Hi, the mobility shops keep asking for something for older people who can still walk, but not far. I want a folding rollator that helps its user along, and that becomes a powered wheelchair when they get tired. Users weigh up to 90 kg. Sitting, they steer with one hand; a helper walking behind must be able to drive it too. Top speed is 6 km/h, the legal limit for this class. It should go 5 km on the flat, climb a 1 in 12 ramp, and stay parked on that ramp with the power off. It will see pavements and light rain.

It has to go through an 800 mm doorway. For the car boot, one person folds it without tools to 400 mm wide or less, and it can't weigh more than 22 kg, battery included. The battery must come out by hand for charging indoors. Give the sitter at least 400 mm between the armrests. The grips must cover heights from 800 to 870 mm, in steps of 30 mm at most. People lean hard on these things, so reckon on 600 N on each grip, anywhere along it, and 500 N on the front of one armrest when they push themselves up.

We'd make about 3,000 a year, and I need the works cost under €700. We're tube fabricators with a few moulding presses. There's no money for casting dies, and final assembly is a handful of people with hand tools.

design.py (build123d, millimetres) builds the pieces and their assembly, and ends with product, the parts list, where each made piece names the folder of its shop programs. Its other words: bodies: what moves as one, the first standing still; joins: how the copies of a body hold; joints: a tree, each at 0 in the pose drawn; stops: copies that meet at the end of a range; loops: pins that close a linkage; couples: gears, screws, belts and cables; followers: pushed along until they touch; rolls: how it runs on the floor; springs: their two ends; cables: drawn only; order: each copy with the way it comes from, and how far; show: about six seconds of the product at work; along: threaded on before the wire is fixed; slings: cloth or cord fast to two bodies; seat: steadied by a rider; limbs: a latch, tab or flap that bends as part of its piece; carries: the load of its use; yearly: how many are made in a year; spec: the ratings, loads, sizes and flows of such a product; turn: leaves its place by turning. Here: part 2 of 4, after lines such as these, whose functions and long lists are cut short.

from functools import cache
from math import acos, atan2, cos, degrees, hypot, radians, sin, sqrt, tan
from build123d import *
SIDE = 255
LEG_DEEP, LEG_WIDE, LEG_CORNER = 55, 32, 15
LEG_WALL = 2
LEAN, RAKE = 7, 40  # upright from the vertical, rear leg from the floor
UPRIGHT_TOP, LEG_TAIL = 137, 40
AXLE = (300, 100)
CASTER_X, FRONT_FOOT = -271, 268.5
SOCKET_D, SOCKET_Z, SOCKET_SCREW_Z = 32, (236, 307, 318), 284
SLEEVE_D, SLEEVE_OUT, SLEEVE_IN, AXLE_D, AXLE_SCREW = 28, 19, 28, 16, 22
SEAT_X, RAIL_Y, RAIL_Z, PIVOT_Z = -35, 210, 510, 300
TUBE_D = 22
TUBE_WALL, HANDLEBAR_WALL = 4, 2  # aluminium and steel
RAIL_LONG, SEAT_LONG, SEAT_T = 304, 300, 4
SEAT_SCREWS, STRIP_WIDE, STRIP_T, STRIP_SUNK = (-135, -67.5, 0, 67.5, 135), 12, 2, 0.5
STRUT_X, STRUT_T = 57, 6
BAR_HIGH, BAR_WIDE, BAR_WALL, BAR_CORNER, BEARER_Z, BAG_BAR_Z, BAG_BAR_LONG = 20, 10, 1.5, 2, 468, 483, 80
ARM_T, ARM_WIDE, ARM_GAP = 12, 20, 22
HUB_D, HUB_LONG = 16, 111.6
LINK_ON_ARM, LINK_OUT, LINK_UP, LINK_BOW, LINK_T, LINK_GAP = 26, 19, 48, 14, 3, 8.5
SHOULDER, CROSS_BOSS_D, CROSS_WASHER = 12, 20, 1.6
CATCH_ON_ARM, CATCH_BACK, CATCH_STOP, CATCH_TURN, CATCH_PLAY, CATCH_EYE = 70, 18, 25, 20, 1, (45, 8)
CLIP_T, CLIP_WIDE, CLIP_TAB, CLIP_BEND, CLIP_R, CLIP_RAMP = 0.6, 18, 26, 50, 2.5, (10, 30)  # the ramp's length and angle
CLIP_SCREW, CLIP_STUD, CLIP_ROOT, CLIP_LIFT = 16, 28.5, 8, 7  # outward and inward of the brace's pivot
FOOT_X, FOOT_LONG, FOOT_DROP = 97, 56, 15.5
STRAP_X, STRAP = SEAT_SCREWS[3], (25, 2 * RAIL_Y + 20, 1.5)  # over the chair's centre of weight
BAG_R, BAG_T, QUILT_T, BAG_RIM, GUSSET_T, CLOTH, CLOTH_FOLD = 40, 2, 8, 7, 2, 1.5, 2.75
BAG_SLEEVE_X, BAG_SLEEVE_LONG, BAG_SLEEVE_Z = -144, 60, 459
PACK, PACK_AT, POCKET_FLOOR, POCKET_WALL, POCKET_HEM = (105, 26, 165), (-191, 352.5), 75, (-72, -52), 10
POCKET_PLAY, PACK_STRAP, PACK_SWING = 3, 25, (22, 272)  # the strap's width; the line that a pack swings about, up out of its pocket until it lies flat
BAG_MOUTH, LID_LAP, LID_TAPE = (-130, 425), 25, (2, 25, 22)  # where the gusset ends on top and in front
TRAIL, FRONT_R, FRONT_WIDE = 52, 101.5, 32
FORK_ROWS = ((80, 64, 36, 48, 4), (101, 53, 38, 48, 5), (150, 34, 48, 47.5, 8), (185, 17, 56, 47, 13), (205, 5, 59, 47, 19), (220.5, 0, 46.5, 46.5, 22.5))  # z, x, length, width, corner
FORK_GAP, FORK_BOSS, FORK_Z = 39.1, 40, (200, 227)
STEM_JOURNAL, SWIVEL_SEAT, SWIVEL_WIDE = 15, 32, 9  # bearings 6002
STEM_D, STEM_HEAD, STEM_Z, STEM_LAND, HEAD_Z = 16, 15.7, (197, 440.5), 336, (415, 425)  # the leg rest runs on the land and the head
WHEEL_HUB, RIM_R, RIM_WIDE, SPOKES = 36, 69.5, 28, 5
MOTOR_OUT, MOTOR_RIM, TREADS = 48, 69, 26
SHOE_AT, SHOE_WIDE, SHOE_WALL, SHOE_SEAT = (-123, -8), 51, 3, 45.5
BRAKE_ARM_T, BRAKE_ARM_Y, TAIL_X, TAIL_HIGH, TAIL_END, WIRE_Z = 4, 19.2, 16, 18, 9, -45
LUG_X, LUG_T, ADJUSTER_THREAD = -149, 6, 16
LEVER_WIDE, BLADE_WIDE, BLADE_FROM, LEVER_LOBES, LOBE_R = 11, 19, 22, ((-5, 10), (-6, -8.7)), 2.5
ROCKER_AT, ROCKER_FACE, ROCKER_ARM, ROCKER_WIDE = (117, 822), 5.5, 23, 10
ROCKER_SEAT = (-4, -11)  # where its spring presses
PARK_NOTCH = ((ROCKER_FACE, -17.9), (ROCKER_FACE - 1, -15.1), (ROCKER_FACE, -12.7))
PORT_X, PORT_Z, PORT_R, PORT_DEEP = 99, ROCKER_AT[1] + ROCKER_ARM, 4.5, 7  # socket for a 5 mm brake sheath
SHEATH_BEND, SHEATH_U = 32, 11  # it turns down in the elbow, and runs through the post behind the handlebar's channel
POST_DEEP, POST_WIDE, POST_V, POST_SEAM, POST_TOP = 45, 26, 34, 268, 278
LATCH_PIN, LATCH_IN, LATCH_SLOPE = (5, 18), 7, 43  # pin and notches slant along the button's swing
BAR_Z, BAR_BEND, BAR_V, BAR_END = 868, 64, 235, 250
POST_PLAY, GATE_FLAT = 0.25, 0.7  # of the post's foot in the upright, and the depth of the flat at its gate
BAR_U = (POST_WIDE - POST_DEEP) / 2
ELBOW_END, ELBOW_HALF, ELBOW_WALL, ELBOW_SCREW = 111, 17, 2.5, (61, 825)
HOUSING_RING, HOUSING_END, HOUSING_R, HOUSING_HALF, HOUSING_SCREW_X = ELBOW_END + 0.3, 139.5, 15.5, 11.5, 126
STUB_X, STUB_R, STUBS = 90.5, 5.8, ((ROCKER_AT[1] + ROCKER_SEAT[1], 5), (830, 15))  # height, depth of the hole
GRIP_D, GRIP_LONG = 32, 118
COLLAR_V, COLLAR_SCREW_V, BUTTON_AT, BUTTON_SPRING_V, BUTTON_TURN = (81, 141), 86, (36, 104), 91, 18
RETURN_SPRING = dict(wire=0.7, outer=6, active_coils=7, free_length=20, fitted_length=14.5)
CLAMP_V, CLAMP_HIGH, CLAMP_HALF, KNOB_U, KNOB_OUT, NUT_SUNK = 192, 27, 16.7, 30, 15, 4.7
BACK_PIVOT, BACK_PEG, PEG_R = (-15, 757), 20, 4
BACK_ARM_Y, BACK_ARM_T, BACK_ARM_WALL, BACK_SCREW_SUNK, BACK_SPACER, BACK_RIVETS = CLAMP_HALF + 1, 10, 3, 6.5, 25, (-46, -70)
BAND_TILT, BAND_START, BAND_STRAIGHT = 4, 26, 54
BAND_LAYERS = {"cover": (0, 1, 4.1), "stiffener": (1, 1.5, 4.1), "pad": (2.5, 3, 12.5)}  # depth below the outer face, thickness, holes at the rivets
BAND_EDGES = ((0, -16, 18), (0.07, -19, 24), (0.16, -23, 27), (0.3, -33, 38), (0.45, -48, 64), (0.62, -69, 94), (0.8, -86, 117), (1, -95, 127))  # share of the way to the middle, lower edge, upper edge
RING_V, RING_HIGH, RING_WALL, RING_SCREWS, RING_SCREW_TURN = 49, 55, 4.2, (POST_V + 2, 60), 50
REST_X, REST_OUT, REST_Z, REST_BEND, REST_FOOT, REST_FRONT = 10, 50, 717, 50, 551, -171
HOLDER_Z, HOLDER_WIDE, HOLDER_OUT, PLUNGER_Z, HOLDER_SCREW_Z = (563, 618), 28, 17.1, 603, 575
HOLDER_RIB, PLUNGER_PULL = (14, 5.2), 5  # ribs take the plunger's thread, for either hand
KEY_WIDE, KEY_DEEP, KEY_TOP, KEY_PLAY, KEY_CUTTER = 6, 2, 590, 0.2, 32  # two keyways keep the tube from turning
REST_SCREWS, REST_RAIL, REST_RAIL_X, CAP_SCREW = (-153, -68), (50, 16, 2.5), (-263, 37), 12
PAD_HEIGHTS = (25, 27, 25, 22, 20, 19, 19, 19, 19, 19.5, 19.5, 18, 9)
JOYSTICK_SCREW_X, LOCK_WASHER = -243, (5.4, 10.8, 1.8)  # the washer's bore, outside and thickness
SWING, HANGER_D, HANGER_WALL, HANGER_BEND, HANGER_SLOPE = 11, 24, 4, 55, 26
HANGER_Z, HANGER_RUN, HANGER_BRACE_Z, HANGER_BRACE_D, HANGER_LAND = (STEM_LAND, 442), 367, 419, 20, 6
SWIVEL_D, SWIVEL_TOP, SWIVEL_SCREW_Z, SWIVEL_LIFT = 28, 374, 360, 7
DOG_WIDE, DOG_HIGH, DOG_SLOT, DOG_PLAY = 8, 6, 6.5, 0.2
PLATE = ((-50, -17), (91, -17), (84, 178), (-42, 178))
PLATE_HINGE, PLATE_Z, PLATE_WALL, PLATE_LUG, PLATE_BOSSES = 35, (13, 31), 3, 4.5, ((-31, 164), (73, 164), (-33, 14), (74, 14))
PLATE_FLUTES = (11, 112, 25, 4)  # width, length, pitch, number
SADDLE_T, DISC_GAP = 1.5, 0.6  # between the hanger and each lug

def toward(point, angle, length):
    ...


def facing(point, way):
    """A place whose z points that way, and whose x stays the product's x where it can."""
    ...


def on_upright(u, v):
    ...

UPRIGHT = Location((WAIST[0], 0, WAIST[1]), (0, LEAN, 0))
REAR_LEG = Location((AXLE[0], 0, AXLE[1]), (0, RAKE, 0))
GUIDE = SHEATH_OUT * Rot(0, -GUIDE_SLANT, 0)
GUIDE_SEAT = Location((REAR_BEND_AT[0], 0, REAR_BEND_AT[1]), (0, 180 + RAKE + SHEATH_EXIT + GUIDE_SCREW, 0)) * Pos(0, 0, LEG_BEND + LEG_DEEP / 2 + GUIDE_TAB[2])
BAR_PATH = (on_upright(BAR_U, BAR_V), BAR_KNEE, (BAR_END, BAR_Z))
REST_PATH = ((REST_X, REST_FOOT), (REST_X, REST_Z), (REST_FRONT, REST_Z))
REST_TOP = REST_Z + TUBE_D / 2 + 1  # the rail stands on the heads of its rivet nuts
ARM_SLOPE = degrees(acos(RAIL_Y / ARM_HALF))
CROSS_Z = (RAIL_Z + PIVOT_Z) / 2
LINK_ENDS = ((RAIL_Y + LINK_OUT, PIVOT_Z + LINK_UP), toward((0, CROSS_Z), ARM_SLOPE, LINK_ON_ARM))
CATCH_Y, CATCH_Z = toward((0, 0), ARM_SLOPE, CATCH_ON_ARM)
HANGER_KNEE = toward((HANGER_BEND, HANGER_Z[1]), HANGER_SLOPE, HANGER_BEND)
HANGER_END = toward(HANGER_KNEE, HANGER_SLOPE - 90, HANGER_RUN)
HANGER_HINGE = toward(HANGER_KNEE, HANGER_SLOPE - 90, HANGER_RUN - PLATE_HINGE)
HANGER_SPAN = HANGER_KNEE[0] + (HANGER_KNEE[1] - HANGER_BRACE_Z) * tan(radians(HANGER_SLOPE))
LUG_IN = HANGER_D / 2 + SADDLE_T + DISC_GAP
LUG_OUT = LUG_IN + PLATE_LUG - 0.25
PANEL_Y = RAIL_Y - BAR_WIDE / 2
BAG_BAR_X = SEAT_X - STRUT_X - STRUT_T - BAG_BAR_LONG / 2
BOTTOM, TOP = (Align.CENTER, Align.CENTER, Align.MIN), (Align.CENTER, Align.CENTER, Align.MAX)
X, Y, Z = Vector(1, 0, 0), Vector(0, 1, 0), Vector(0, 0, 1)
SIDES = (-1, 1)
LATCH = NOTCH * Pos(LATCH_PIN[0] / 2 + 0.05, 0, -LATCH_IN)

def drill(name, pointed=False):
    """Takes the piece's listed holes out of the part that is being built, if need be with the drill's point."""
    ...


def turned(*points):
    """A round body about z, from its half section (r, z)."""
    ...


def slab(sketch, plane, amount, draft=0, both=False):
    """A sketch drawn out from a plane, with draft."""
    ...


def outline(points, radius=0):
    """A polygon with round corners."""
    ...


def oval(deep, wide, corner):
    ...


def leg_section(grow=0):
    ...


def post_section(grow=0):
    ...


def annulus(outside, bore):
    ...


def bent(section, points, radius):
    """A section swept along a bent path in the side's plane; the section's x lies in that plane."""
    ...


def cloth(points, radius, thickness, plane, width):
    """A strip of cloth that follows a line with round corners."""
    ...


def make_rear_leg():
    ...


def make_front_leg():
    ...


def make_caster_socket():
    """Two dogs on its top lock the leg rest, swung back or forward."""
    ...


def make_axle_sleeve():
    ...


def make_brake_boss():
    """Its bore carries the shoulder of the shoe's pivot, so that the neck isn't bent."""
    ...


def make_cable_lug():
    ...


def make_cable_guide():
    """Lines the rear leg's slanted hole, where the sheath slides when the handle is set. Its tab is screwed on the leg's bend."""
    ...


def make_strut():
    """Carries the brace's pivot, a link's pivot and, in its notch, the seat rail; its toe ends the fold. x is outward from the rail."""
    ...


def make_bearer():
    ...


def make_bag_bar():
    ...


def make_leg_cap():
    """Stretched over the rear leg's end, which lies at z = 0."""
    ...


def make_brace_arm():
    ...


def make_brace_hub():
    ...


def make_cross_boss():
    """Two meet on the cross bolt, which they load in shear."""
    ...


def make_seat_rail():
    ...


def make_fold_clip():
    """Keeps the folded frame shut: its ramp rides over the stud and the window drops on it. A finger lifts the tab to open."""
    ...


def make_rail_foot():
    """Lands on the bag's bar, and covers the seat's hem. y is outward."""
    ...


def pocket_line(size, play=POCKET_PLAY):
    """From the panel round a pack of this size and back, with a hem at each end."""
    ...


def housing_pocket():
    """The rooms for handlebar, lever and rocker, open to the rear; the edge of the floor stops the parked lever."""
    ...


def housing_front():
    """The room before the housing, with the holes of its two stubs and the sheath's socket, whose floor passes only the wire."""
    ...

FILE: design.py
def make_brake_housing():
    with BuildPart() as housing:
        with BuildSketch(Plane.XZ):
            with BuildLine():
                Polyline((HOUSING_END - 1, 785), (106, 785), (106, 846), (ELBOW_END + 1, 851), (ELBOW_END + 1, BAR_Z), (HOUSING_END - 1, BAR_Z), (HOUSING_END - 1, 851))
                ThreePointArc((HOUSING_END - 1, 851), (142.5, 820), (HOUSING_END - 1, 785))
            make_face()
        extrude(amount=HOUSING_HALF, taper=2, both=True)
        with Locations(facing((HOUSING_RING, 0, BAR_Z), X)):
            Cylinder(HOUSING_R, HOUSING_END - HOUSING_RING, align=BOTTOM)
        with Locations(*[facing((STUB_X, 0, z), X) for z, _ in STUBS]):
            Cylinder(STUB_R, 17, align=BOTTOM)
        with Locations(facing((PORT_X, 0, PORT_Z), X)):
            Cylinder(PORT_R, PORT_DEEP + 4, align=BOTTOM)
        for s in SIDES:
            with BuildSketch(Plane.XZ.offset(s * HOUSING_HALF)):
                with Locations((139, 824)):
                    SlotOverall(36, 15)
            extrude(amount=-s * 0.6, mode=Mode.SUBTRACT)
        add([housing_pocket(), housing_front()], mode=Mode.SUBTRACT)
        with Locations(facing((HOUSING_SCREW_X, HOUSING_R, BAR_Z), Y)):
            CounterBoreHole(1.9, 3.6, 1, 8)
        drill("brake housing")
    return housing.part


def lever_groove():
    """Cores the lever from above; the two thinnest necks stay solid."""
    floor = ((-1.5, 40), (-1.5, -3.3), (3.5, -2), (12, 4.2), (28, 5), (38, 9.3), (56, 11.3), (88, 12), (104, 8.6), (114, 3.8), (125, 3.8), (125, 40))
    with BuildPart() as groove:
        for half in (((-1.2, 2.9), (BLADE_FROM, 2.9), (52, 4.4)), ((58, 5), (66, 5)), ((74, 4.5), (106, 4.5), (123.5, 3.3))):
            add(slab(outline((*half, *[(x, -y) for x, y in half[::-1]]), 2), Plane(origin=(0, 0, 35), x_dir=X, z_dir=-Z), 40, 1))
        add(slab(outline(((-1.5, 28), (125, 28), (125, 40), (-1.5, 40))), Plane.XZ, 6, both=True))
        add(slab(outline(floor), Plane.XZ, 6, both=True), mode=Mode.INTERSECT)
    return groove.part


def make_brake_lever():
    """About its pin. Squeezed, the upper lobe turns the rocker; pushed down, the lower one does, and drops into the rocker's notch."""
    back = ((4, 18, 2), (13, 19.5, 10), (49, 14, 120), (92, 16.4, 40), (109, 10.5, 40), (127, 6.5, 2.6))  # x, z and radius of the corners
    fingers = ((127, 1, 2.6), (113, 0.6, 14), (103, 5.7, 20), (85, 9.4, 12), (78, 7.1, 9), (70, 9.4, 9), (62, 6.6, 9), (54, 8.4, 9), (47, 5.8, 9), (38, 6.3, 12), (28, 1.9, 12), (13, 1, 5), (5, -5, 2))
    corners = (*back, *fingers, *[(x, z, 1) for x, z in LEVER_LOBES[::-1]])
    plan = ((-20, LEVER_WIDE / 2), (BLADE_FROM, LEVER_WIDE / 2), (BLADE_FROM + 22, BLADE_WIDE / 2), (105, BLADE_WIDE / 2), (130, LEVER_WIDE / 2))
    with BuildPart() as lever:
        with BuildSketch(Plane.XZ):
            add(outline([corner[:2] for corner in corners], [corner[2] for corner in corners]))
            with Locations(*LEVER_LOBES):
                Circle(LOBE_R)
        extrude(amount=BLADE_WIDE / 2 + 0.5, taper=0.6, both=True)
        add(slab(outline((*plan, *[(x, -y) for x, y in plan[::-1]])), Plane.XY, 30, both=True), mode=Mode.INTERSECT)
        add(lever_groove(), mode=Mode.SUBTRACT)
        with Locations(Plane.XZ):
            Cylinder(2.1, 20, mode=Mode.SUBTRACT)
    return lever.part


def rocker_outline():
    with BuildSketch() as flat:
        add(outline(((ROCKER_FACE - 1.2, -32), *PARK_NOTCH, (ROCKER_FACE, 3), (4, ROCKER_ARM + 5), (-6, ROCKER_ARM + 5), (-5.5, 0), (ROCKER_SEAT[0], -6), (ROCKER_SEAT[0], -15), (1.3, -32)), 1.5))
        Circle(2.05, mode=Mode.SUBTRACT)
    return flat.sketch


def make_cable_rocker():
    """The wire is threaded through it from the rear, under the grip, with the housing assembled."""
    with BuildPart() as rocker:
        add(slab(rocker_outline(), Plane.XY, ROCKER_WIDE))
        drill("cable rocker", pointed=True)
    return rocker.part


def make_spring(sizes):
    with BuildPart() as spring:
        add(slab(annulus(sizes["outer"], sizes["outer"] - 2 * sizes["wire"]), Plane.XY, sizes["fitted_length"]))
    return spring.part


# ---------------------------------------------------------------- handles
def post_profile():
    with BuildSketch() as flat:  # a round channel in front takes the handlebar, the room behind it the brake cable
        add(post_section())
        add(post_section(-2), mode=Mode.SUBTRACT)
        with Locations((BAR_U, 0)):
            Circle(POST_WIDE / 2)
            Circle(TUBE_D / 2 + 0.1, mode=Mode.SUBTRACT)
        fillet([v for v in flat.vertices() if BAR_U + 1 < v.X < 5 and 1 < abs(v.Y) < POST_WIDE / 2 - 1], 1.2)
    return flat.sketch


def make_handle_post():
    with BuildPart() as post:
        add(slab(post_profile(), Plane.XY.offset(POST_V), POST_TOP - POST_V))
        drill("handle post")
    return post.part


def make_post_foot():
    """Guides the post's lower end, and meets the arm ring's screws at the highest setting. A flat in front keeps the gate's scar off the upright."""
    with BuildSketch() as guide:
        add(leg_section(-LEG_WALL - POST_PLAY))
        with Locations((LEG_WALL + POST_PLAY + GATE_FLAT - LEG_DEEP / 2, 0)):
            Rectangle(LEG_WALL, LEG_WIDE, align=(Align.MAX, Align.CENTER), mode=Mode.SUBTRACT)
    with BuildPart() as foot:
        add(slab(guide.sketch, Plane(origin=(0, 0, 0), x_dir=X, z_dir=-Z), 8, 1))
        add(slab(leg_section(-LEG_WALL - 3), Plane.XY.offset(-8), 5, 2), mode=Mode.SUBTRACT)
        with Locations((BAR_U, 0, 0)):
            add(turned((0, 0), (TUBE_D / 2 - 0.05, 0), (TUBE_D / 2 - 0.25, 18), (0, 18)))
            add(turned((0, -4), (7.8, -4), (8.1, 18), (0, 18)), mode=Mode.SUBTRACT)
        with Locations((SHEATH_U, 0, 0)):
            Cone(4.4, 4, 4, align=TOP, mode=Mode.SUBTRACT)  # for the brake cable
        drill("post foot")
    return foot.part


def make_handlebar():
    with BuildPart() as bar:  # 22 mm, as grips and brake housings take it
        add(bent(annulus(TUBE_D, TUBE_D - 2 * HANDLEBAR_WALL), BAR_PATH, BAR_BEND))
        drill("handlebar")
    return bar.part


def elbow_body(wall=0):
    """The half on the -y side, from the parting; with wall, the room inside, which runs past the post's end."""
    front, back = POST_DEEP / 2 + 3 - wall, POST_DEEP / 2 + 3.5 - wall
    start, inner = on_upright(-front, POST_SEAM), on_upright(back, POST_SEAM)
    with BuildPart() as body:
        with BuildSketch(Plane.XZ):
            with BuildLine():
                TangentArc(start, (ELBOW_END, BAR_Z + 18.5 - wall), tangent=toward((0, 0), 90 - LEAN, 1))
                Line((ELBOW_END, BAR_Z + 18.5 - wall), (ELBOW_END, BAR_Z - 16 + wall))
                TangentArc(inner, (ELBOW_END, BAR_Z - 16 + wall), tangent=toward((0, 0), 90 - LEAN, 1))
                Line(start, inner)
            make_face()
        extrude(amount=ELBOW_HALF - wall, taper=1)
        fillet(body.faces().sort_by(Axis.Y)[0].edges().filter_by(GeomType.LINE, reverse=True), 12 - wall)
    return body.part


def elbow_room():
    with BuildPart() as room:
        add(elbow_body(ELBOW_WALL))
        add(slab(Pos(ELBOW_END, BAR_Z) * oval(4, 60, 0.5), Plane.XZ, 20, -1), mode=Mode.SUBTRACT)
        add(UPRIGHT * slab(Pos(0, POST_SEAM) * oval(80, 4, 0.5), Plane.XZ, 20, -1), mode=Mode.SUBTRACT)
        with Locations(facing((ELBOW_SCREW[0], 0, ELBOW_SCREW[1]), -Y)):
            Cone(4.6, 5, 20, align=BOTTOM, mode=Mode.SUBTRACT)
        add(UPRIGHT * slab(post_section(0.05), Plane.XY.offset(POST_SEAM - 5), POST_TOP - POST_SEAM + 5.5))
        with Locations(facing((ELBOW_END, 0, BAR_Z), X)):
            Cylinder(TUBE_D / 2 + 0.05, 10)
        with BuildSketch(Location((PORT_X - 1, 0, PORT_Z), (0, -39, 0))):  # lets the brake cable in
            SlotOverall(22, 2 * PORT_R + 1)
        extrude(amount=4, both=True)
    return room.part


def make_elbow_cover(lid=False):
    with BuildPart() as cover:
        add(elbow_body())
        add(elbow_room(), mode=Mode.SUBTRACT)
        with Locations(facing((ELBOW_SCREW[0], 0, ELBOW_SCREW[1]), -Y)):  # screwed from the far side
            if lid:
                add(turned((0, 0), (1.9, 0), (1.9, 2.5), (3.45, 2.5), (3.7, 20), (0, 20)), mode=Mode.SUBTRACT)
            else:
                Cone(1.5, 1.36, 13.5, align=BOTTOM, mode=Mode.SUBTRACT)
    return mirror(cover.part, Plane.XZ) if lid else cover.part


def make_grip():
    r, bore = GRIP_D / 2, TUBE_D / 2 - 0.35
    with BuildPart() as grip:
        add(turned((bore, 0), (r, 0), (r + 0.5, GRIP_LONG - 2), (9, GRIP_LONG), (0, GRIP_LONG), (0, BAR_END - HOUSING_END + 2), (bore, BAR_END - HOUSING_END + 2)))
        fillet(grip.edges().filter_by(GeomType.CIRCLE).sort_by(SortBy.RADIUS)[-1], 3)
        for z in (31, 37, 105):
            add(turned((r - 0.7, z - 0.4), (r + 1, z - 1), (r + 1, z + 1), (r - 0.7, z + 0.4)), mode=Mode.SUBTRACT)
    return grip.part


def collar_room():
    """Takes the upright's top, guides the post, and holds the button between two cheeks."""
    low = COLLAR_V[0] - 10
    with BuildPart() as room:
        add(slab(leg_section(0.65), Plane.XY.offset(low), UPRIGHT_TOP - low, 0.55))
        add(slab(post_section(0.3), Plane.XY.offset(UPRIGHT_TOP), 12, 0.55))
        add(slab(outline(((20, -7.8), (70, -7.8), (70, 7.8), (20, 7.8))), Plane.XY.offset(low), UPRIGHT_TOP + 0.4 - low, 0.55))
    return room.part


def make_height_collar():
    low, top = COLLAR_V
    with BuildPart() as collar:
        with BuildSketch(Plane.XY.offset(low)):
            add(leg_section(3.6))
            add(outline(((10, -19), (31, -11.5), (46.5, -11.5), (46.5, 11.5), (31, 11.5), (10, 19)), 3))
        extrude(amount=top - low)
        add(slab(outline(((-31, low), (46.5, low), (46.5, top), (-31, top)), 2), Plane.XZ, 22, 1, both=True), mode=Mode.INTERSECT)
        add(collar_room(), mode=Mode.SUBTRACT)
        with BuildSketch(Plane.XZ):
            with Locations((2, 111)):
                with GridLocations(0, 12, 1, 3):
                    SlotOverall(30, 5)
        extrude(amount=22, taper=-1, both=True, mode=Mode.SUBTRACT)
        with Locations(facing((BUTTON_AT[0], 0, BUTTON_AT[1]), Y)):
            Cylinder(2.6, 40, mode=Mode.SUBTRACT)
        drill("height collar")
    return collar.part


def make_height_button():
    """A rocker: its foot is pressed, and its head draws the pin out of the post. Under load the pin bears on the upright's wall."""
    (u, v), nose, half, seat = BUTTON_AT, LEG_DEEP / 2, 6.8, LEG_DEEP / 2 + RETURN_SPRING["fitted_length"]
    heel = BUTTON_SPRING_V + 4.5
    heel_u = u + (nose - u + (v - heel) * sin(radians(BUTTON_TURN))) / cos(radians(BUTTON_TURN))
    profile = outline(((nose, 134.5), (nose, 116), (heel_u, heel), (seat, heel), (seat, 85), (50, 85), (50, 100), (43, 103), (40.5, 134.5)))
    pockets = (((nose + 2.2, v + 5), (nose + 2.2, 132.3), (38.5, 132.3), (40.4, v + 5)),
               ((31, heel + 1.8), (seat + 1.8, heel + 1.8), (seat + 1.8, 87.5), (46.3, 87.5), (46.3, 99.3), (41, 102), (39, v - 4.4), (31, v - 4.4)))
    with BuildPart() as button:
        add(slab(profile, Plane.XZ, half, 1, both=True))
        for s in SIDES:  # cored from both sides
            add([slab(outline(pocket), Plane.XZ.offset(s * half), -s * (half - 1.5), 1) for pocket in pockets], mode=Mode.SUBTRACT)
        with Locations(LATCH * Pos(0, 0, LATCH_PIN[1] - 3.2)):
            Cylinder(4, 5, align=BOTTOM)
        split(bisect_by=Plane.YZ.offset(nose))
        with Locations(facing((seat + 1, 0, BUTTON_SPRING_V), -X)):
            Cone(2.2, 1.6, 4, align=BOTTOM)
        with Locations(facing((u, 0, v), Y)):
            Cylinder(2.6, 20, mode=Mode.SUBTRACT)
        add(LATCH * make_pin(*LATCH_PIN), mode=Mode.SUBTRACT)
    return button.part


# ---------------------------------------------------------------- backrest
CLAMP_PIVOT = (UPRIGHT.inverse() * Pos(BACK_PIVOT[0], 0, BACK_PIVOT[1])).position

def clamp_room():
    """The post's bore, the slit behind it, and the gap between the two cheeks in front."""
    low = CLAMP_V - CLAMP_HIGH / 2
    with BuildSketch() as plan:
        add(post_section(0.42))
        with Locations((35, 0)):
            Rectangle(40, 3.6)
    with BuildSketch() as gap:
        Rectangle(110, 25.8, align=(Align.MAX, Align.CENTER))
        add(post_section(3.7), mode=Mode.SUBTRACT)
        fillet(gap.vertices(), 0.9)
    with BuildPart() as room:
        add(slab(plan.sketch, Plane.XY.offset(low - 5), CLAMP_HIGH + 10, 0.52))
        add(slab(gap.sketch, Plane.XY.offset(low - 5), 75, 0.52))
    return room.part

def make_back_clamp():
    low, high, u, v = CLAMP_V - CLAMP_HIGH / 2, CLAMP_V + CLAMP_HIGH / 2, CLAMP_PIVOT.X, CLAMP_PIVOT.Z
    ledges = [toward(toward((u, v), LEAN + BAND_TILT - 90, PEG_R + 0.05), LEAN + BAND_TILT, way) for way in (25, -25)]  # the arm's peg lands on them
    with BuildPart() as clamp:
        with BuildSketch(Plane.XZ):
            add(outline(((-30, low), (42, low), (42, high), (-27, high), *ledges, (u - 23, v - 17), (u - 3, high - 16)), 2))
            with Locations((u, v)):
                Circle(15.5)
        extrude(amount=CLAMP_HALF, taper=1, both=True)
        with BuildSketch(Plane.XY.offset(low - 1)):
            add(outline(((-110, -30), (-5, -30), (-5, 30), (-110, 30))))
            add(post_section(3.9))
            with Locations((30, 0)):
                Rectangle(40, 11.6)
        extrude(amount=80, mode=Mode.INTERSECT)
        with BuildSketch(Plane.XZ):
            with Locations((KNOB_U, CLAMP_V)):
                Circle(6.5)
        extrude(amount=KNOB_OUT, taper=1, both=True)
        add(clamp_room(), mode=Mode.SUBTRACT)
        with Locations(*[facing((KNOB_U, 0, CLAMP_V), s * Y) for s in SIDES]):
            Cone(2.65, 2.8, KNOB_OUT, align=BOTTOM, mode=Mode.SUBTRACT)
        for s in SIDES:
            with BuildSketch(Plane.XZ.offset(s * KNOB_OUT)):
                with Locations((KNOB_U, CLAMP_V)):
                    RegularPolygon(4, 6, major_radius=False)  # for a nut ISO 4032 M5
            extrude(amount=-s * NUT_SUNK, taper=0.55, mode=Mode.SUBTRACT)
        with Locations(facing((u, 0, v), Y)):
            Cylinder(2.6, 40, mode=Mode.SUBTRACT)
    return clamp.part


def make_back_arm():
    """A ribbed channel, open toward the clamp; the band lies on its face at z = 0."""
    mouth = Plane.XY.offset(BACK_ARM_T)
    with BuildSketch() as flat:
        Circle(16)
        add(outline(((0, -11), (0, 11), (-30, 11), (-36, 15), (-80, 15), (-80, -15), (-36, -15), (-30, -11)), 3))
    with BuildSketch() as hollow:
        add(flat.sketch)
        offset(amount=-BACK_ARM_WALL, kind=Kind.INTERSECTION)
        Circle(8.3, mode=Mode.SUBTRACT)
        with Locations((-BACK_PEG, 0)):
            Circle(PEG_R + 0.05, mode=Mode.SUBTRACT)
            Rectangle(40, 2.4, mode=Mode.SUBTRACT)
    with BuildPart() as arm:
        add(slab(flat.sketch, mouth, -BACK_ARM_T, 1))
        add(slab(hollow.sketch, mouth, BACK_ARM_WALL - BACK_ARM_T, 1), mode=Mode.SUBTRACT)
        with Locations((-BACK_PEG, 0, BACK_ARM_T)):
            Cone(PEG_R + 0.05, PEG_R - 0.05, 4.5, align=BOTTOM)
        with Locations((-BACK_PEG, 0, BACK_ARM_WALL + 1)):
            Cone(1.5, 1.8, BACK_ARM_T + 1, align=BOTTOM, mode=Mode.SUBTRACT)
        add(turned((0, 0), (5.3, 0), (5.1, BACK_SCREW_SUNK), (2.65, BACK_SCREW_SUNK), (2.6, BACK_ARM_T), (0, BACK_ARM_T)), mode=Mode.SUBTRACT)
        with Locations(*[(x, 0) for x in BACK_RIVETS]):
            Hole(2.05)
    return arm.part


def band_edges(share):
    """Lower and upper edge, from -1 at one end of the band to 1 at the other."""
    rows = [Vector(f - 1, low, high) for f, low, high in BAND_EDGES]
    rows += [Vector(-r.X, r.Y, r.Z) for r in rows[-2::-1]]
    point = Edge.make_spline(rows, parameters=[r.X for r in rows]).geom_adaptor().Value(share)
    return point.Y(), point.Z()


def band_sizes(layer):
    """Radius, half the length, thickness and holes."""
    below, thickness, hole_d = BAND_LAYERS[layer]
    radius = SIDE - BACK_ARM_Y - BACK_ARM_T - below - thickness / 2
    return radius, BAND_STRAIGHT + radians(90) * radius, thickness, hole_d


def make_back_band(layer="pad"):
    """About the pivots' axis: a half circle between two straight ends, deepest in the middle.
    Padded cloth and cover are sewn on a stiffener, which keeps the band level and takes the rivets. The hem round their edges and the flap over the rivets are left off"""
    radius, half, thickness, hole_d = band_sizes(layer)
    arc = half - BAND_STRAIGHT
    with BuildPart() as band:
        for ways in ([-half + BAND_STRAIGHT * k / 4 for k in range(5)], [arc * k / 12 for k in range(-12, 13)], [arc + BAND_STRAIGHT * k / 4 for k in range(5)]):
            for way in ways:
                turn = 180 - degrees(max(-arc, min(arc, way)) / radius)
                x, y = toward((max(abs(way) - arc, 0) - BAND_START - BAND_STRAIGHT, 0), turn, radius)
                low, high = band_edges(way / half)
                with BuildSketch(Plane((x, y, (low + high) / 2), x_dir=toward((0, 0), turn, 1), z_dir=toward((0, 0), turn - 90, 1))):
                    Rectangle(thickness, high - low)
            loft()
        with Locations(*[facing((x, 0, 0), Y) for x in BACK_RIVETS]):
            Cylinder(hole_d / 2, 2 * SIDE, mode=Mode.SUBTRACT)
    return band.part


# ---------------------------------------------------------------- armrests
def ring_profile():
    return leg_section(RING_WALL) - leg_section(0.2)


def make_arm_ring():
    with BuildPart() as ring:
        add(slab(ring_profile(), Plane.XY.offset(RING_V), RING_HIGH, both=True))
        with Locations(Location((0, 0, RING_V), (0, -LEAN, 0))):
            Box(100, 100, RING_HIGH, mode=Mode.INTERSECT)
        drill("arm ring")
    return ring.part


def holder_profile():
    """y is outward from the armrest's tube."""
    back = LEG_WIDE / 2 + RING_WALL - REST_OUT
    with BuildSketch() as flat:
        add(outline(((-HOLDER_WIDE / 2, back), (HOLDER_WIDE / 2, back), (HOLDER_WIDE / 2, HOLDER_OUT), (-HOLDER_WIDE / 2, HOLDER_OUT)), 5))
        Rectangle(HOLDER_WIDE + 2 * HOLDER_RIB[1], HOLDER_RIB[0])
        Circle(TUBE_D / 2 + 0.2, mode=Mode.SUBTRACT)
        with PolarLocations(TUBE_D / 2 - KEY_DEEP + KEY_PLAY, 2):
            Rectangle(2 * KEY_DEEP, KEY_WIDE - KEY_PLAY, align=(Align.MIN, Align.CENTER))
        with Locations((0, (back - HOLDER_WIDE / 2 + 3) / 2)):
            RectangleRounded(HOLDER_WIDE - 6, -back - HOLDER_WIDE / 2 - 3, 3, mode=Mode.SUBTRACT)
    return flat.sketch


def make_arm_holder():
    """Its keys are drilled away at the top, where the tube is bent most; its screw is set to take up their play."""
    with BuildPart() as holder:
        add(slab(holder_profile(), Plane.XY.offset(HOLDER_Z[0]), HOLDER_Z[1] - HOLDER_Z[0]))
        drill("arm holder", pointed=True)
    return holder.part


def make_arm_tube():
    with BuildPart() as tube:
        add(bent(annulus(TUBE_D, TUBE_D - 2 * TUBE_WALL), REST_PATH, REST_BEND))
        with BuildSketch(Plane.XZ):
            with Locations(*[(REST_X + s * (TUBE_D / 2 - KEY_DEEP + KEY_CUTTER / 2), REST_FOOT) for s in SIDES]):
                SlotCenterToCenter(2 * (KEY_TOP + 1 - REST_FOOT), KEY_CUTTER, rotation=90)
        extrude(amount=KEY_WIDE / 2, both=True, mode=Mode.SUBTRACT)
        drill("arm tube")
    return tube.part


def make_arm_rail():
    wide, high, wall = REST_RAIL
    with BuildPart() as rail:
        with BuildSketch(Plane.YZ.offset(REST_RAIL_X[0])):
            with Locations((0, REST_TOP + high / 2)):
                RectangleRounded(wide, high, 3)
                RectangleRounded(wide - 2 * wall, high - 2 * wall, 3 - wall, mode=Mode.SUBTRACT)
        extrude(amount=REST_RAIL_X[1] - REST_RAIL_X[0])
        drill("arm rail")
    return rail.part


def make_arm_pad():
    half = (REST_RAIL_X[1] - REST_RAIL_X[0]) / 2
    with BuildPart() as pad:
        for k, high in enumerate(PAD_HEIGHTS):
            with BuildSketch(Plane.YZ.offset((half + 2) * (2 * k / (len(PAD_HEIGHTS) - 1) - 1))) as section:
                Trapezoid(REST_RAIL[0] - 1, high, 86, align=(Align.CENTER, Align.MIN))
                fillet(section.vertices().group_by(Axis.Y)[-1], 7)
        loft()
        add(slab(oval(2 * half, REST_RAIL[0] + 4, 12), Plane.XY, 35, 6), mode=Mode.INTERSECT)
    return pad.part


# ---------------------------------------------------------------- leg rests
def make_hanger():
    """Its foot stands deep in the swivel sleeve, welded and pinned by a screw. Their hole goes right through, for either hand; its open end takes grease."""
    with BuildPart() as hanger:
        with BuildLine(Plane.XZ) as path:
            Line((0, HANGER_Z[0]), (0, HANGER_Z[1]))
            TangentArc((0, HANGER_Z[1]), HANGER_KNEE, tangent=(0, 1))
            Line(HANGER_KNEE, HANGER_END)
        with BuildSketch(Plane.XY.offset(HANGER_Z[0])):
            add(annulus(HANGER_D, HANGER_D - 2 * HANGER_WALL))
        sweep(path=path.wire())
        drill("hanger")
    return hanger.part


def make_hanger_brace():
    with BuildPart() as brace:
        add(slab(annulus(HANGER_BRACE_D, HANGER_BRACE_D - 4), Plane.YZ, HANGER_SPAN))
        with Locations(Location(), Location((HANGER_SPAN, 0, 0), (0, -HANGER_SLOPE, 0))):
            Cylinder(HANGER_D / 2, 60, mode=Mode.SUBTRACT)
            Box(2 * HANGER_LAND, 30, 60, mode=Mode.SUBTRACT)
    return brace.part


def make_swivel_sleeve():
    bore, seat = STEM_D / 2, HANGER_D / 2 + 0.05
    with BuildPart() as sleeve:
        add(turned((bore, SOCKET_Z[2]), (SWIVEL_D / 2, SOCKET_Z[2]), (SWIVEL_D / 2, SWIVEL_TOP), (seat, SWIVEL_TOP), (seat, HANGER_Z[0]), (bore, HANGER_Z[0])))
        with Locations((0, 0, SOCKET_Z[2])):
            Box(SOCKET_D, DOG_WIDE + DOG_PLAY, DOG_SLOT, align=BOTTOM, mode=Mode.SUBTRACT)
        drill("swivel sleeve")
    return sleeve.part


def plate_outline(inset=0):
    with BuildSketch() as flat:
        add(outline(PLATE, 20))
        if inset:
            offset(amount=-inset)
        with Locations((0, -20)):
            SlotCenterToCenter(40, HANGER_D + 0.1 + 2 * inset, rotation=90, mode=Mode.SUBTRACT)
    return flat.sketch


def make_footplate(side=-1):
    """About its hinge, x; the ribbed underside looks along z. Lowered, the end of its notch bears on the hanger."""
    deck, deep = PLATE_Z
    middle, floor = (PLATE[0][0] + PLATE[1][0]) / 2, deck + PLATE_WALL - 0.5
    def rib(length, high, thick):
        return slab(outline(((-length / 2, -thick / 2), (length / 2, -thick / 2), (length / 2, thick / 2), (-length / 2, thick / 2))), Plane.XY.offset(floor), high, 0.7)
    with BuildPart() as ribs:
        for s in SIDES:
            with Locations(*[Location((middle + 31 * k, 86), 90 + s * 28) for k in range(-3, 4)]):
                add(rib(260, 10, 1.9))
        with Locations(Location((middle - 39, 80), 90), Location((middle + 39, 80), 90), (middle, 151), (middle, 24), (middle, 4)):
            add(rib(220, 14, 2.4))
        add(slab(plate_outline(1.5), Plane.XY, 40), mode=Mode.INTERSECT)
    with BuildPart() as plate:
        with BuildSketch(Plane.XY.offset(deep)):
            add(plate_outline())
        extrude(amount=deep - deck, dir=-Z, taper=0.7)
        with BuildSketch(Plane.XY.offset(deep)):
            add(plate_outline(PLATE_WALL - 0.4))
        extrude(amount=deep - deck - PLATE_WALL, dir=-Z, taper=0.7, mode=Mode.SUBTRACT)
        with BuildSketch(Plane.XY.offset(floor)):
            with Locations((middle, 88)):
                with GridLocations(PLATE_FLUTES[2], 0, PLATE_FLUTES[3], 1):
                    Rectangle(*PLATE_FLUTES[:2])
        extrude(amount=1, taper=20)
        add(ribs.part)
        with Locations(*[(x, y, floor) for x, y in PLATE_BOSSES]):
            Cone(4.8, 4.6, 12, align=BOTTOM)
            with Locations((0, 0, 12)):
                Hole(1.7, 11)
        for s in SIDES:  # the hinge's lugs
            with BuildPart(mode=Mode.PRIVATE) as lug:
                add(slab(outline(((-14, deck + 1), (-8, -9), (7, -9), (40, deck + 1)), 0), Plane.YZ, 20, both=True))
                add(slab(Pos(s * (LUG_IN + LUG_OUT) / 2, 0) * oval(PLATE_LUG, 100, 1), Plane(origin=(0, 0, deck + 1), x_dir=X, z_dir=-Z), 24, 0.55), mode=Mode.INTERSECT)
            add(lug.part)
        drill("footplate")
    return plate.part if side < 0 else mirror(plate.part, Plane.YZ)


# ---------------------------------------------------------------- bought parts
@cache
def make_screw(d, length, head="button"):
    """ISO 7380 (button), ISO 10642 (countersunk), ISO 4762 (cap), ISO 4014 (hexagon), ISO 4026 (set) or a tapping screw (pan)."""
    across, high = {"button": (1.9 * d if d < 6 else 1.75 * d, 0.55 * d), "pan": (1.9 * d, 0.8 * d), "cap": (1.75 * d, d), "hexagon": (13, 5.3)}.get(head, (0, 0))
    with BuildPart() as screw:
        Cylinder(d / 2, length, align=TOP)
        if head == "countersunk":
            Cone(d / 2, 1.12 * d, 0.62 * d, align=TOP)
        elif head == "hexagon":
            with BuildSketch():
                RegularPolygon(across / 2, 6, major_radius=False)
            extrude(amount=high)
        elif high:
            Cylinder(across / 2, high, align=BOTTOM)
            fillet(screw.edges().sort_by(Axis.Z)[-1], 0.1 * d if head == "cap" else 0.7 * min(high, across / 3))
        if head != "hexagon":
            with BuildSketch(Plane.XY.offset(high)):
                RegularPolygon(0.3 * d, 6, major_radius=False)
            extrude(amount=-0.35 * d, mode=Mode.SUBTRACT)
    return screw.part


@cache
def make_shoulder_screw(length):
    """ISO 7379, 8 with M6; the shoulder stands on z = 0."""
    with BuildPart() as screw:
        add(turned((0, -11), (3, -11), (3, -2.6), (2.3, -2.6), (2.3, 0), (3.99, 0), (3.99, length), (6.5, length), (6.5, length + 5.5), (0, length + 5.5)))
        with BuildSketch(Plane.XY.offset(length + 5.5)):
            RegularPolygon(2, 6, major_radius=False)
        extrude(amount=-3.3, mode=Mode.SUBTRACT)
    return screw.part


@cache
def make_nut(d, locking=True):
    across, high, total = {5: (8, 4.7, 6.2), 6: (10, 5.2, 7), 8: (13, 6.8, 9.2), 16: (24, 14.8, 19.6)}[d]
    with BuildPart() as nut:
        with BuildSketch():
            RegularPolygon(across / 2, 6, major_radius=False)
        extrude(amount=high)
        Cylinder(0.45 * across, total if locking else high, align=BOTTOM)
        Hole(d / 2)
    return nut.part


@cache
def make_ring(bore, outside, length):
    """A washer, spacer or bearing ring."""
    return slab(annulus(outside, bore), Plane.XY, length)


@cache
def make_pin(d, length):
    return turned((0, 0), (d / 2, 0), (d / 2, length), (0, length))


def make_rivet(grip=6.5):
    return turned((0, 2.4), (2, 1.8), (3.5, 0), (2, 0), (2, -grip), (3.5, -grip), (2, -grip - 1.8), (0, -grip - 2.4))


def make_rivet_nut():
    return turned((2.8, 1), (5, 1), (5, 0), (3.48, 0), (3.48, -12), (2.5, -12), (2.5, -6.5), (2.8, -6.5))


def make_saddle():
    """A washer with a hollow back for a tube along x; its flat face is at z = 0."""
    with BuildPart() as saddle:
        add(slab(annulus(16, 6.4), Plane.XY, -6))
        with Locations(facing((0, 0, -SADDLE_T - HANGER_D / 2), X)):
            Cylinder(HANGER_D / 2, 20, mode=Mode.SUBTRACT)
    return saddle.part


def make_disc_spring():
    """DIN 2093 C 12.5, drawn unloaded; the lug presses it down by 0.2. Its friction keeps the footplate up."""
    return turned((6.25, 0), (6.25, 0.35), (3.1, 0.8), (3.1, 0.45))


def make_bush():
    return turned((4.03, 1), (7.5, 1), (7.5, 0), (5, 0), (5, -9), (4.03, -9))


def make_circlip():
    """DIN 471 15 x 1."""
    inner, lug, wide, gap = 7.15, 3.6, 3.4, 3.3
    across = (gap + wide) / 2
    with BuildPart() as clip:
        with BuildSketch() as flat:
            with Locations((0, 0.44)):
                Circle(inner + 1.76)
            with Locations((-across, -0.6 * inner), (across, -0.6 * inner)):
                Rectangle(wide, inner + lug, align=(Align.CENTER, Align.MAX))
            Circle(inner + lug, mode=Mode.INTERSECT)
            Circle(inner, mode=Mode.SUBTRACT)
            Rectangle(gap, inner + 2 * lug, align=(Align.CENTER, Align.MAX), mode=Mode.SUBTRACT)
            fillet(flat.vertices(), 0.33)
            with Locations(*[(x, -sqrt((inner + lug - 1.7) ** 2 - across**2)) for x in (-across, across)]):
                Circle(0.85, mode=Mode.SUBTRACT)
        extrude(amount=1)
    return clip.part


def make_plug(wide, high, wall, screw=0):
    """A ribbed end plug for round (high = 0) or flat tube; a screw may hold it so far in."""
    def section(inset):
        return oval(wide - 2 * inset, high - 2 * inset, max(3 - inset, 0.5)) if high else Circle(wide / 2 - inset)
    head, shank = section(0), section(wall - 0.045)
    with BuildPart() as plug:
        add(slab(head, Plane.XY, 3))
        fillet(plug.faces().sort_by(Axis.Z)[-1].edges(), 2)
        add(slab(shank, Plane.XY, -max(9, screw + 5)))
        if screw:
            with Locations(facing((0, 0, -screw), Y)):
                Cylinder(1.1, high, mode=Mode.SUBTRACT)
    return plug.part


def make_motor_shell():
    """Axis z, outward."""
    with BuildPart() as shell:
        add(turned((8, -25), (16, -25), (22, -21), (MOTOR_RIM, -21), (MOTOR_RIM, 21), (65, 21.5), (64, 19.5), (62, 19.5), (56, 25), (0, 25), (0, 10), (8, 10)))
        with BuildSketch(Plane.XY.offset(25)) as petals:
            with PolarLocations(0, 5, -90):
                add(outline(((6, 0), toward((0, 0), -22, 60), toward((0, 0), 22, 60))))
            Circle(52, mode=Mode.INTERSECT)
            Circle(15)
            fillet(petals.vertices(), 2.5)
            Circle(8, mode=Mode.SUBTRACT)
            with PolarLocations(11, 5, -90):
                SlotOverall(13, 2.6, mode=Mode.SUBTRACT)
        extrude(amount=-1.5, mode=Mode.SUBTRACT)
        with Locations(facing((0, 0, -21), -Z)):
            with PolarLocations(61, 6, 25):
                add(make_ring(6.5, 8, 1).moved(Pos(0, 0, -1)), mode=Mode.SUBTRACT)  # the cover's screws
                Box(4, 1, 2, mode=Mode.SUBTRACT)
                Box(1, 4, 2, mode=Mode.SUBTRACT)
    return shell.part


def make_motor_tyre():
    with BuildPart() as tyre:
        with BuildSketch(Plane.XZ):
            with BuildLine():
                Polyline((MOTOR_RIM, 0), (MOTOR_RIM, 21), (74, 24), (82.5, 25), (83.2, 24.2), (84, 25))
                ThreePointArc((84, 25), (93.5, 21), (98.5, 12))
                RadiusArc((98.5, 12), (AXLE[1], 0), 49)
                mirror(about=Plane.XZ)
            make_face()
        revolve(axis=Axis.Z)
        for s in SIDES:
            with PolarLocations(0, TREADS, s * 90 / TREADS):
                add(slab(outline(((85, s * 26), (86, s * 22.5), (93, s * 18), (97, s * 9), (103, s * 9), (103, s * 26))), Plane.XZ, 1.2, both=True), mode=Mode.SUBTRACT)
            add(turned((96, s * 8), (101, s * 8), (101, s * 10), (96, s * 10)), mode=Mode.SUBTRACT)
    return tyre.part


AXLE_END = -MOTOR_OUT - SLEEVE_IN - 23


def make_motor_axle():
    r, seat = AXLE_D / 2, SLEEVE_OUT - MOTOR_OUT
    with BuildPart() as axle:  # hollow for the lead, with a flat for the set screw
        add(turned((3.5, AXLE_END), (r, AXLE_END), (r, seat), (11, seat), (11, -25.2), (r - 0.05, -25.2), (r - 0.05, 9), (3.5, 9)))
        with Locations((r - 1, 0, -MOTOR_OUT - AXLE_SCREW)):
            Box(4, 20, 10, align=(Align.MIN, Align.CENTER, Align.CENTER), mode=Mode.SUBTRACT)
    return axle.part


def make_adjuster():
    return turned((1, -ADJUSTER_THREAD), (3, -ADJUSTER_THREAD), (3, 0), (6.5, 0), (6.5, 12), (9, 14), (10.5, 16), (10.5, 34), (8.5, 37), (2.6, 37), (2.6, 20), (1, 20))


def make_nipple():
    """Clamped on the brake wire, behind the arm's tail."""
    return turned((0.8, -4), (1.9, -4), (1.9, 0), (3.5, 0), (3.5, 4), (0.8, 4))


def make_knob():
    with BuildPart() as knob:
        add(turned((0, -30), (2.5, -30), (2.5, 0), (6, 0), (6, 5), (12.5, 6), (12.5, 12), (10.5, 14), (7, 14), (6, 13), (0, 13)))
        with PolarLocations(13, 6):
            Cylinder(3, 30, align=BOTTOM, mode=Mode.SUBTRACT)
    return knob.part


def make_plunger_body():
    rib = HOLDER_RIB[1]
    return turned((2.55, -2.6), (4, -2.6), (4, rib), (6, rib), (6, rib + 1.5), (2.55, rib + 1.5))


def make_plunger_lever():
    """Its pin lies along z, its lever rises toward y."""
    with BuildPart() as lever:
        with BuildSketch(Plane.YZ):
            with Locations((0, 14)):
                Circle(11)
            add(outline(((-13, 12), (8, 11), (37, 36), (34, 41), (10, 23), (-8, 22)), 2))
        extrude(amount=7, both=True)
        split(bisect_by=Plane.XY.offset(HOLDER_RIB[1] + 1.5))
        add(turned((0, -7), (2.5, -7), (2.5, 22), (3.5, 22), (3.5, 26), (0, 26)))
    return lever.part


def make_lid_tape():
    with BuildPart() as tape:  # hook tape and loop tape, pressed together
        Box(*LID_TAPE)
    return tape.part


def make_pack_strap():
    """Hook half and loop half are sewn to the panel, and lap over the pack; drawn as one layer"""
    return cloth(pocket_line(PACK[0], play=0), CLOTH_FOLD, CLOTH, Plane((0, 0, 0), x_dir=Y, z_dir=Z), PACK_STRAP)


def make_pack():
    with BuildPart() as pack:  # the case of the battery, and of the driver
        Box(*PACK)
        fillet(pack.edges(), 2.5)
    return pack.part

def make_joystick_body():
    """From the front end of the armrest's rail, in which its bar lies."""
    with BuildPart() as body:
        with Locations((20, 0, 0)):
            Box(140, REST_RAIL[0] - 5.4, REST_RAIL[1] - 5.1)
        add(slab(Pos(-48, 0) * oval(52, 52, 10), Plane.XY.offset(-16), 44))
        with Locations((-95, 0, 8)):
            Cylinder(34, 24, align=BOTTOM)
            with Locations((0, 0, 24)):
                Cylinder(24, 2, mode=Mode.SUBTRACT)
        with Locations((-42, 0, 28)):
            Sphere(12, mode=Mode.SUBTRACT)
        with Locations((JOYSTICK_SCREW_X - REST_RAIL_X[0], 0)):
            Hole(2.5, 10)
    return body.part


def make_joystick_stick():
    with BuildPart() as stick:
        Sphere(11.95)
        add(turned((0, 0), (4, 0), (4, 20), (10, 22), (8, 52), (5, 56), (0, 56)))
    return stick.part


def make_attendant_control():
    """Straddles the right brake housing; about the handlebar's axis."""
    with BuildPart() as control:
        with Locations((-10, 0, 29)):
            Cylinder(31, 23, align=BOTTOM)
        fillet(control.edges().filter_by(GeomType.CIRCLE), 3)
        with BuildSketch(Plane.YZ):
            add(outline(((-18.5, -10), (18.5, -10), (18.5, 30), (-18.5, 30))))
            Circle(HOUSING_R, mode=Mode.SUBTRACT)
            Rectangle(2 * HOUSING_R, 20, align=(Align.CENTER, Align.MAX), mode=Mode.SUBTRACT)
        extrude(amount=12.5, both=True)
        with Locations(facing((0, -18.5, 2), -Y)):
            Cylinder(3.5, 2, align=BOTTOM)
        with Locations((0, 16, -6)):
            Box(8, 8, 20, mode=Mode.SUBTRACT)
    return control.part


def make_lead_plug():
    return turned((2.5, -41), (3.5, -41), (6.5, -12), (6.5, -7), (5, -7), (5, -5), (7.5, -5), (7.5, 5), (5, 5), (5, 7), (6.5, 7), (6.5, 12), (3.5, 41), (2.5, 41))


# ---------------------------------------------------------------- places
def side(s):
    return Pos(0, s * SIDE, 0)


def both(piece, *places):
    """Copies on the left side, then on the right; a place is fixed, or a function of the side."""
    return [side(s) * (place(s) if callable(place) else place) * piece for s in SIDES for place in places or [Location()]]


def half(s):
    """The brace half that carries this side's rail: about the cross bolt, and turned round for the left."""
    return Location((SEAT_X, 0, CROSS_Z), (0, 0, 90 - s * 90))


def halves(piece, *places):
    return [half(s) * place * piece for s in SIDES for place in places]


def across(x, y, z, turn=0, way=1):
    """A flat piece that stands across the product at x, its own x turned up from y."""
    return Plane((x, y, z), x_dir=(0, cos(radians(turn)), sin(radians(turn))), z_dir=(way, 0, 0)).location


def outward(x, out, z, way=1):
    return lambda s: facing((x, s * out, z), s * way * Y)


def within(frame, place):
    return lambda s: (frame(s) if callable(frame) else frame) * (place(s) if callable(place) else place)


def point(s, place, frame=Location()):
    return tuple((side(s) * frame * Pos(*place)).position)


CASTER = Pos(CASTER_X, 0, 0)
BUTTON_SPRING = UPRIGHT * facing((LEG_DEEP / 2, 0, BUTTON_SPRING_V), X)
FRONT_AXLE = Pos(CASTER_X + TRAIL, 0, FRONT_R)
FRONT_WHEEL = FRONT_AXLE * facing((0, 0, 0), -Y) * Rot(0, 0, -86)
SHOE = REAR_LEG * Pos(SHOE_AT[0], 0, SHOE_AT[1])
SHOE_SPRING = REAR_LEG * facing((LUG_X + LUG_T, 0, WIRE_Z), X)
BACK = Location((BACK_PIVOT[0], 0, BACK_PIVOT[1]), (0, -BAND_TILT, 0))
RAIL = Pos(0, RAIL_Y, RAIL_Z - CROSS_Z)
ARM_FACE = ARM_GAP / 2 + ARM_T
LINK_X = ARM_FACE + LINK_GAP + 0.25
CATCH = half(-1) * across(ARM_GAP / 2 - SHOULDER + 0.25, CATCH_Y, CATCH_Z)
EYE = (CATCH * Pos(*CATCH_EYE, LINK_T / 2)).position
REAR_FACE = SEAT_X + STRUT_X + STRUT_T
CLIP = across(REAR_FACE, -RAIL_Y, PIVOT_Z)
STRIP_TOP = RAIL_Z + TUBE_D / 2 + SEAT_T - STRIP_SUNK + STRIP_T
STRAP_TOP = STRIP_TOP + STRAP[2] - STRIP_SUNK
LINK_LOW, LINK_HIGH = [(y, z - CROSS_Z) for y, z in LINK_ENDS]
STICK = (REST_RAIL_X[0] - 42, SIDE + REST_OUT, REST_TOP + REST_RAIL[1] / 2 + 28)
PLUG = Location((-219, 240, 605), (0, -12, 0))


def rest(s):
    return Pos(0, s * REST_OUT, 0)


def holder(s):
    return Location((REST_X, s * REST_OUT, 0), (0, 0, 90 - s * 90))


def hanger(s):
    return Location((CASTER_X, 0, 0), (0, 0, s * SWING))


def swivel(s):
    return hanger(s) * Rot(0, 0, 90 - s * 90)


def plate(s):
    return hanger(s) * Plane((HANGER_HINGE[0], 0, HANGER_HINGE[1]), x_dir=-s * Vector(cos(radians(HANGER_SLOPE)), 0, sin(radians(HANGER_SLOPE))), z_dir=s * Y).location


def strut(x):
    return lambda s: across(x - s * STRUT_T / 2, s * (RAIL_Y - SIDE), 0, 90 - s * 90, s)


def back_arm(s):
    return BACK * facing((0, -s * (BACK_ARM_Y + BACK_ARM_T), 0), s * Y)


def sleeve(s):
    return Location((BAG_SLEEVE_X, s * (RAIL_Y - SIDE), 0), (0, 0, 90 - s * 90))


def pocket(s):
    return Location((PACK_AT[0], s * (PANEL_Y - SIDE), PACK_AT[1]), (0, 0, 90 + s * 90))


def plunger(s):
    return Plane((REST_X - HOLDER_WIDE / 2, s * REST_OUT, PLUNGER_Z), x_dir=-Y, z_dir=-X).location


if __name__ == "__main__":
    plug_22, rail_plug = make_plug(TUBE_D, 0, TUBE_WALL), make_plug(*REST_RAIL, CAP_SCREW)
    pivot_y, axle_screw = RAIL_Y - SIDE, FORK_ROWS[1][3] / 2
    swivel_bearings, wheel_bearings = [CASTER * Pos(0, 0, z) for z in (FORK_Z[0], FORK_Z[1] - SWIVEL_WIDE)], [FRONT_AXLE * facing((0, y, 0), Y) for y in (-WHEEL_HUB / 2, WHEEL_HUB / 2 - 7)]
    motor, washer, bag_screw = outward(AXLE[0], MOTOR_OUT, AXLE[1]), make_ring(4.3, 12, 1), within(sleeve, facing((0, -BAR_WIDE / 2 - CLOTH, BAG_BAR_Z), -Y))
    caps, saddles = ((-1, 0), (-1, 1), (1, 1)), [within(plate, facing((s * (LUG_IN - DISC_GAP), 0, 0), s * X)) for s in SIDES]
    assembly = Compound(children=[
        *both(make_rear_leg()),  # Rear leg
        *both(make_front_leg()),  # Front leg
        *both(make_caster_socket(), swivel),  # Caster socket
        *both(make_axle_sleeve(), outward(AXLE[0], 0, AXLE[1])),  # Axle sleeve
        *both(make_brake_boss(), within(SHOE, outward(0, 0, 0))),  # Brake boss
        *both(make_cable_lug(), REAR_LEG * across(LUG_X, 0, 0)),  # Cable lug
        *both(make_cable_guide(), GUIDE),  # Cable guide
        *both(make_screw(2.9, 6.5, "pan"), GUIDE_SEAT),  # Guide screw
        *both(make_strut(), *[strut(SEAT_X + s * (STRUT_X + STRUT_T / 2)) for s in SIDES]),  # Strut
        *both(make_bearer(), lambda s: Pos(SEAT_X, -s * (LEG_WIDE + BAR_WIDE) / 2, BEARER_Z)),  # Bearer
        *both(make_bag_bar(), lambda s: Location((BAG_BAR_X, s * pivot_y, BAG_BAR_Z), (90 + s * 90, 0, 0))),  # Bag bar
        *both(make_plug(BAR_WIDE, BAR_HIGH, BAR_WALL), lambda s: across(BAG_BAR_X - BAG_BAR_LONG / 2, s * pivot_y, BAG_BAR_Z, 0, -1)),  # Bar plug
        *both(make_leg_cap(), REAR_LEG * Location((LEG_TAIL, 0, 0), (0, 90, 0))),  # Leg cap
        BACK * make_back_band("pad"),  # Back band-1
        BACK * make_back_band("stiffener"),  # Back band stiffener-1
        BACK * make_back_band("cover"),  # Back band cover-1
        *halves(make_brace_arm(), across(ARM_GAP / 2, 0, 0, ARM_SLOPE)),  # Brace arm
        *halves(make_brace_hub(), Pos(0, -RAIL_Y, PIVOT_Z - CROSS_Z)),  # Brace hub
        *halves(make_bush(), *[facing((s * HUB_LONG / 2, -RAIL_Y, PIVOT_Z - CROSS_Z), s * X) for s in SIDES]),  # Pivot bush
        *halves(make_seat_rail(), RAIL),  # Seat rail
        *halves(plug_22, *[RAIL * facing((s * RAIL_LONG / 2, 0, 0), s * X) for s in SIDES]),  # Rail plug
        *both(make_rail_foot(), lambda s: Location((SEAT_X - FOOT_X, s * pivot_y, RAIL_Z), (0, 0, 90 - s * 90))),  # Rail foot
        *both(make_screw(4, 10, "countersunk"), lambda s: facing((SEAT_X - FOOT_X, s * pivot_y, RAIL_Z - FOOT_DROP + 0.1), -Z)),  # Foot screw
        *both(make_screw(8, 150, "hexagon"), lambda s: facing((SEAT_X - STRUT_X - STRUT_T, s * pivot_y, PIVOT_Z), -X)),  # Pivot bolt
        *both(make_nut(8), lambda s: facing((REAR_FACE + CLIP_T * (s < 0), s * pivot_y, PIVOT_Z), X)),  # Pivot nut
        CLIP * make_fold_clip(),  # Fold clip-1
        CLIP * Pos(-CLIP_SCREW, 0, CLIP_T) * make_screw(4, 6),  # Clip screw-1
        across(REAR_FACE, RAIL_Y - CLIP_STUD, PIVOT_Z) * make_screw(4, 6, "cap"),  # Clip stud-1
        half(1) * facing((ARM_FACE, 0, 0), X) * make_screw(8, 65, "cap"),  # Cross bolt-1
        half(1) * facing((-ARM_FACE, 0, 0), -X) * make_nut(8),  # Cross nut-1
        *halves(make_cross_boss(), facing((ARM_GAP / 2, 0, 0), -X)),  # Cross boss
        half(1) * facing((-CROSS_WASHER / 2, 0, 0), X) * make_ring(8.4, 16, CROSS_WASHER),  # Cross washer-1
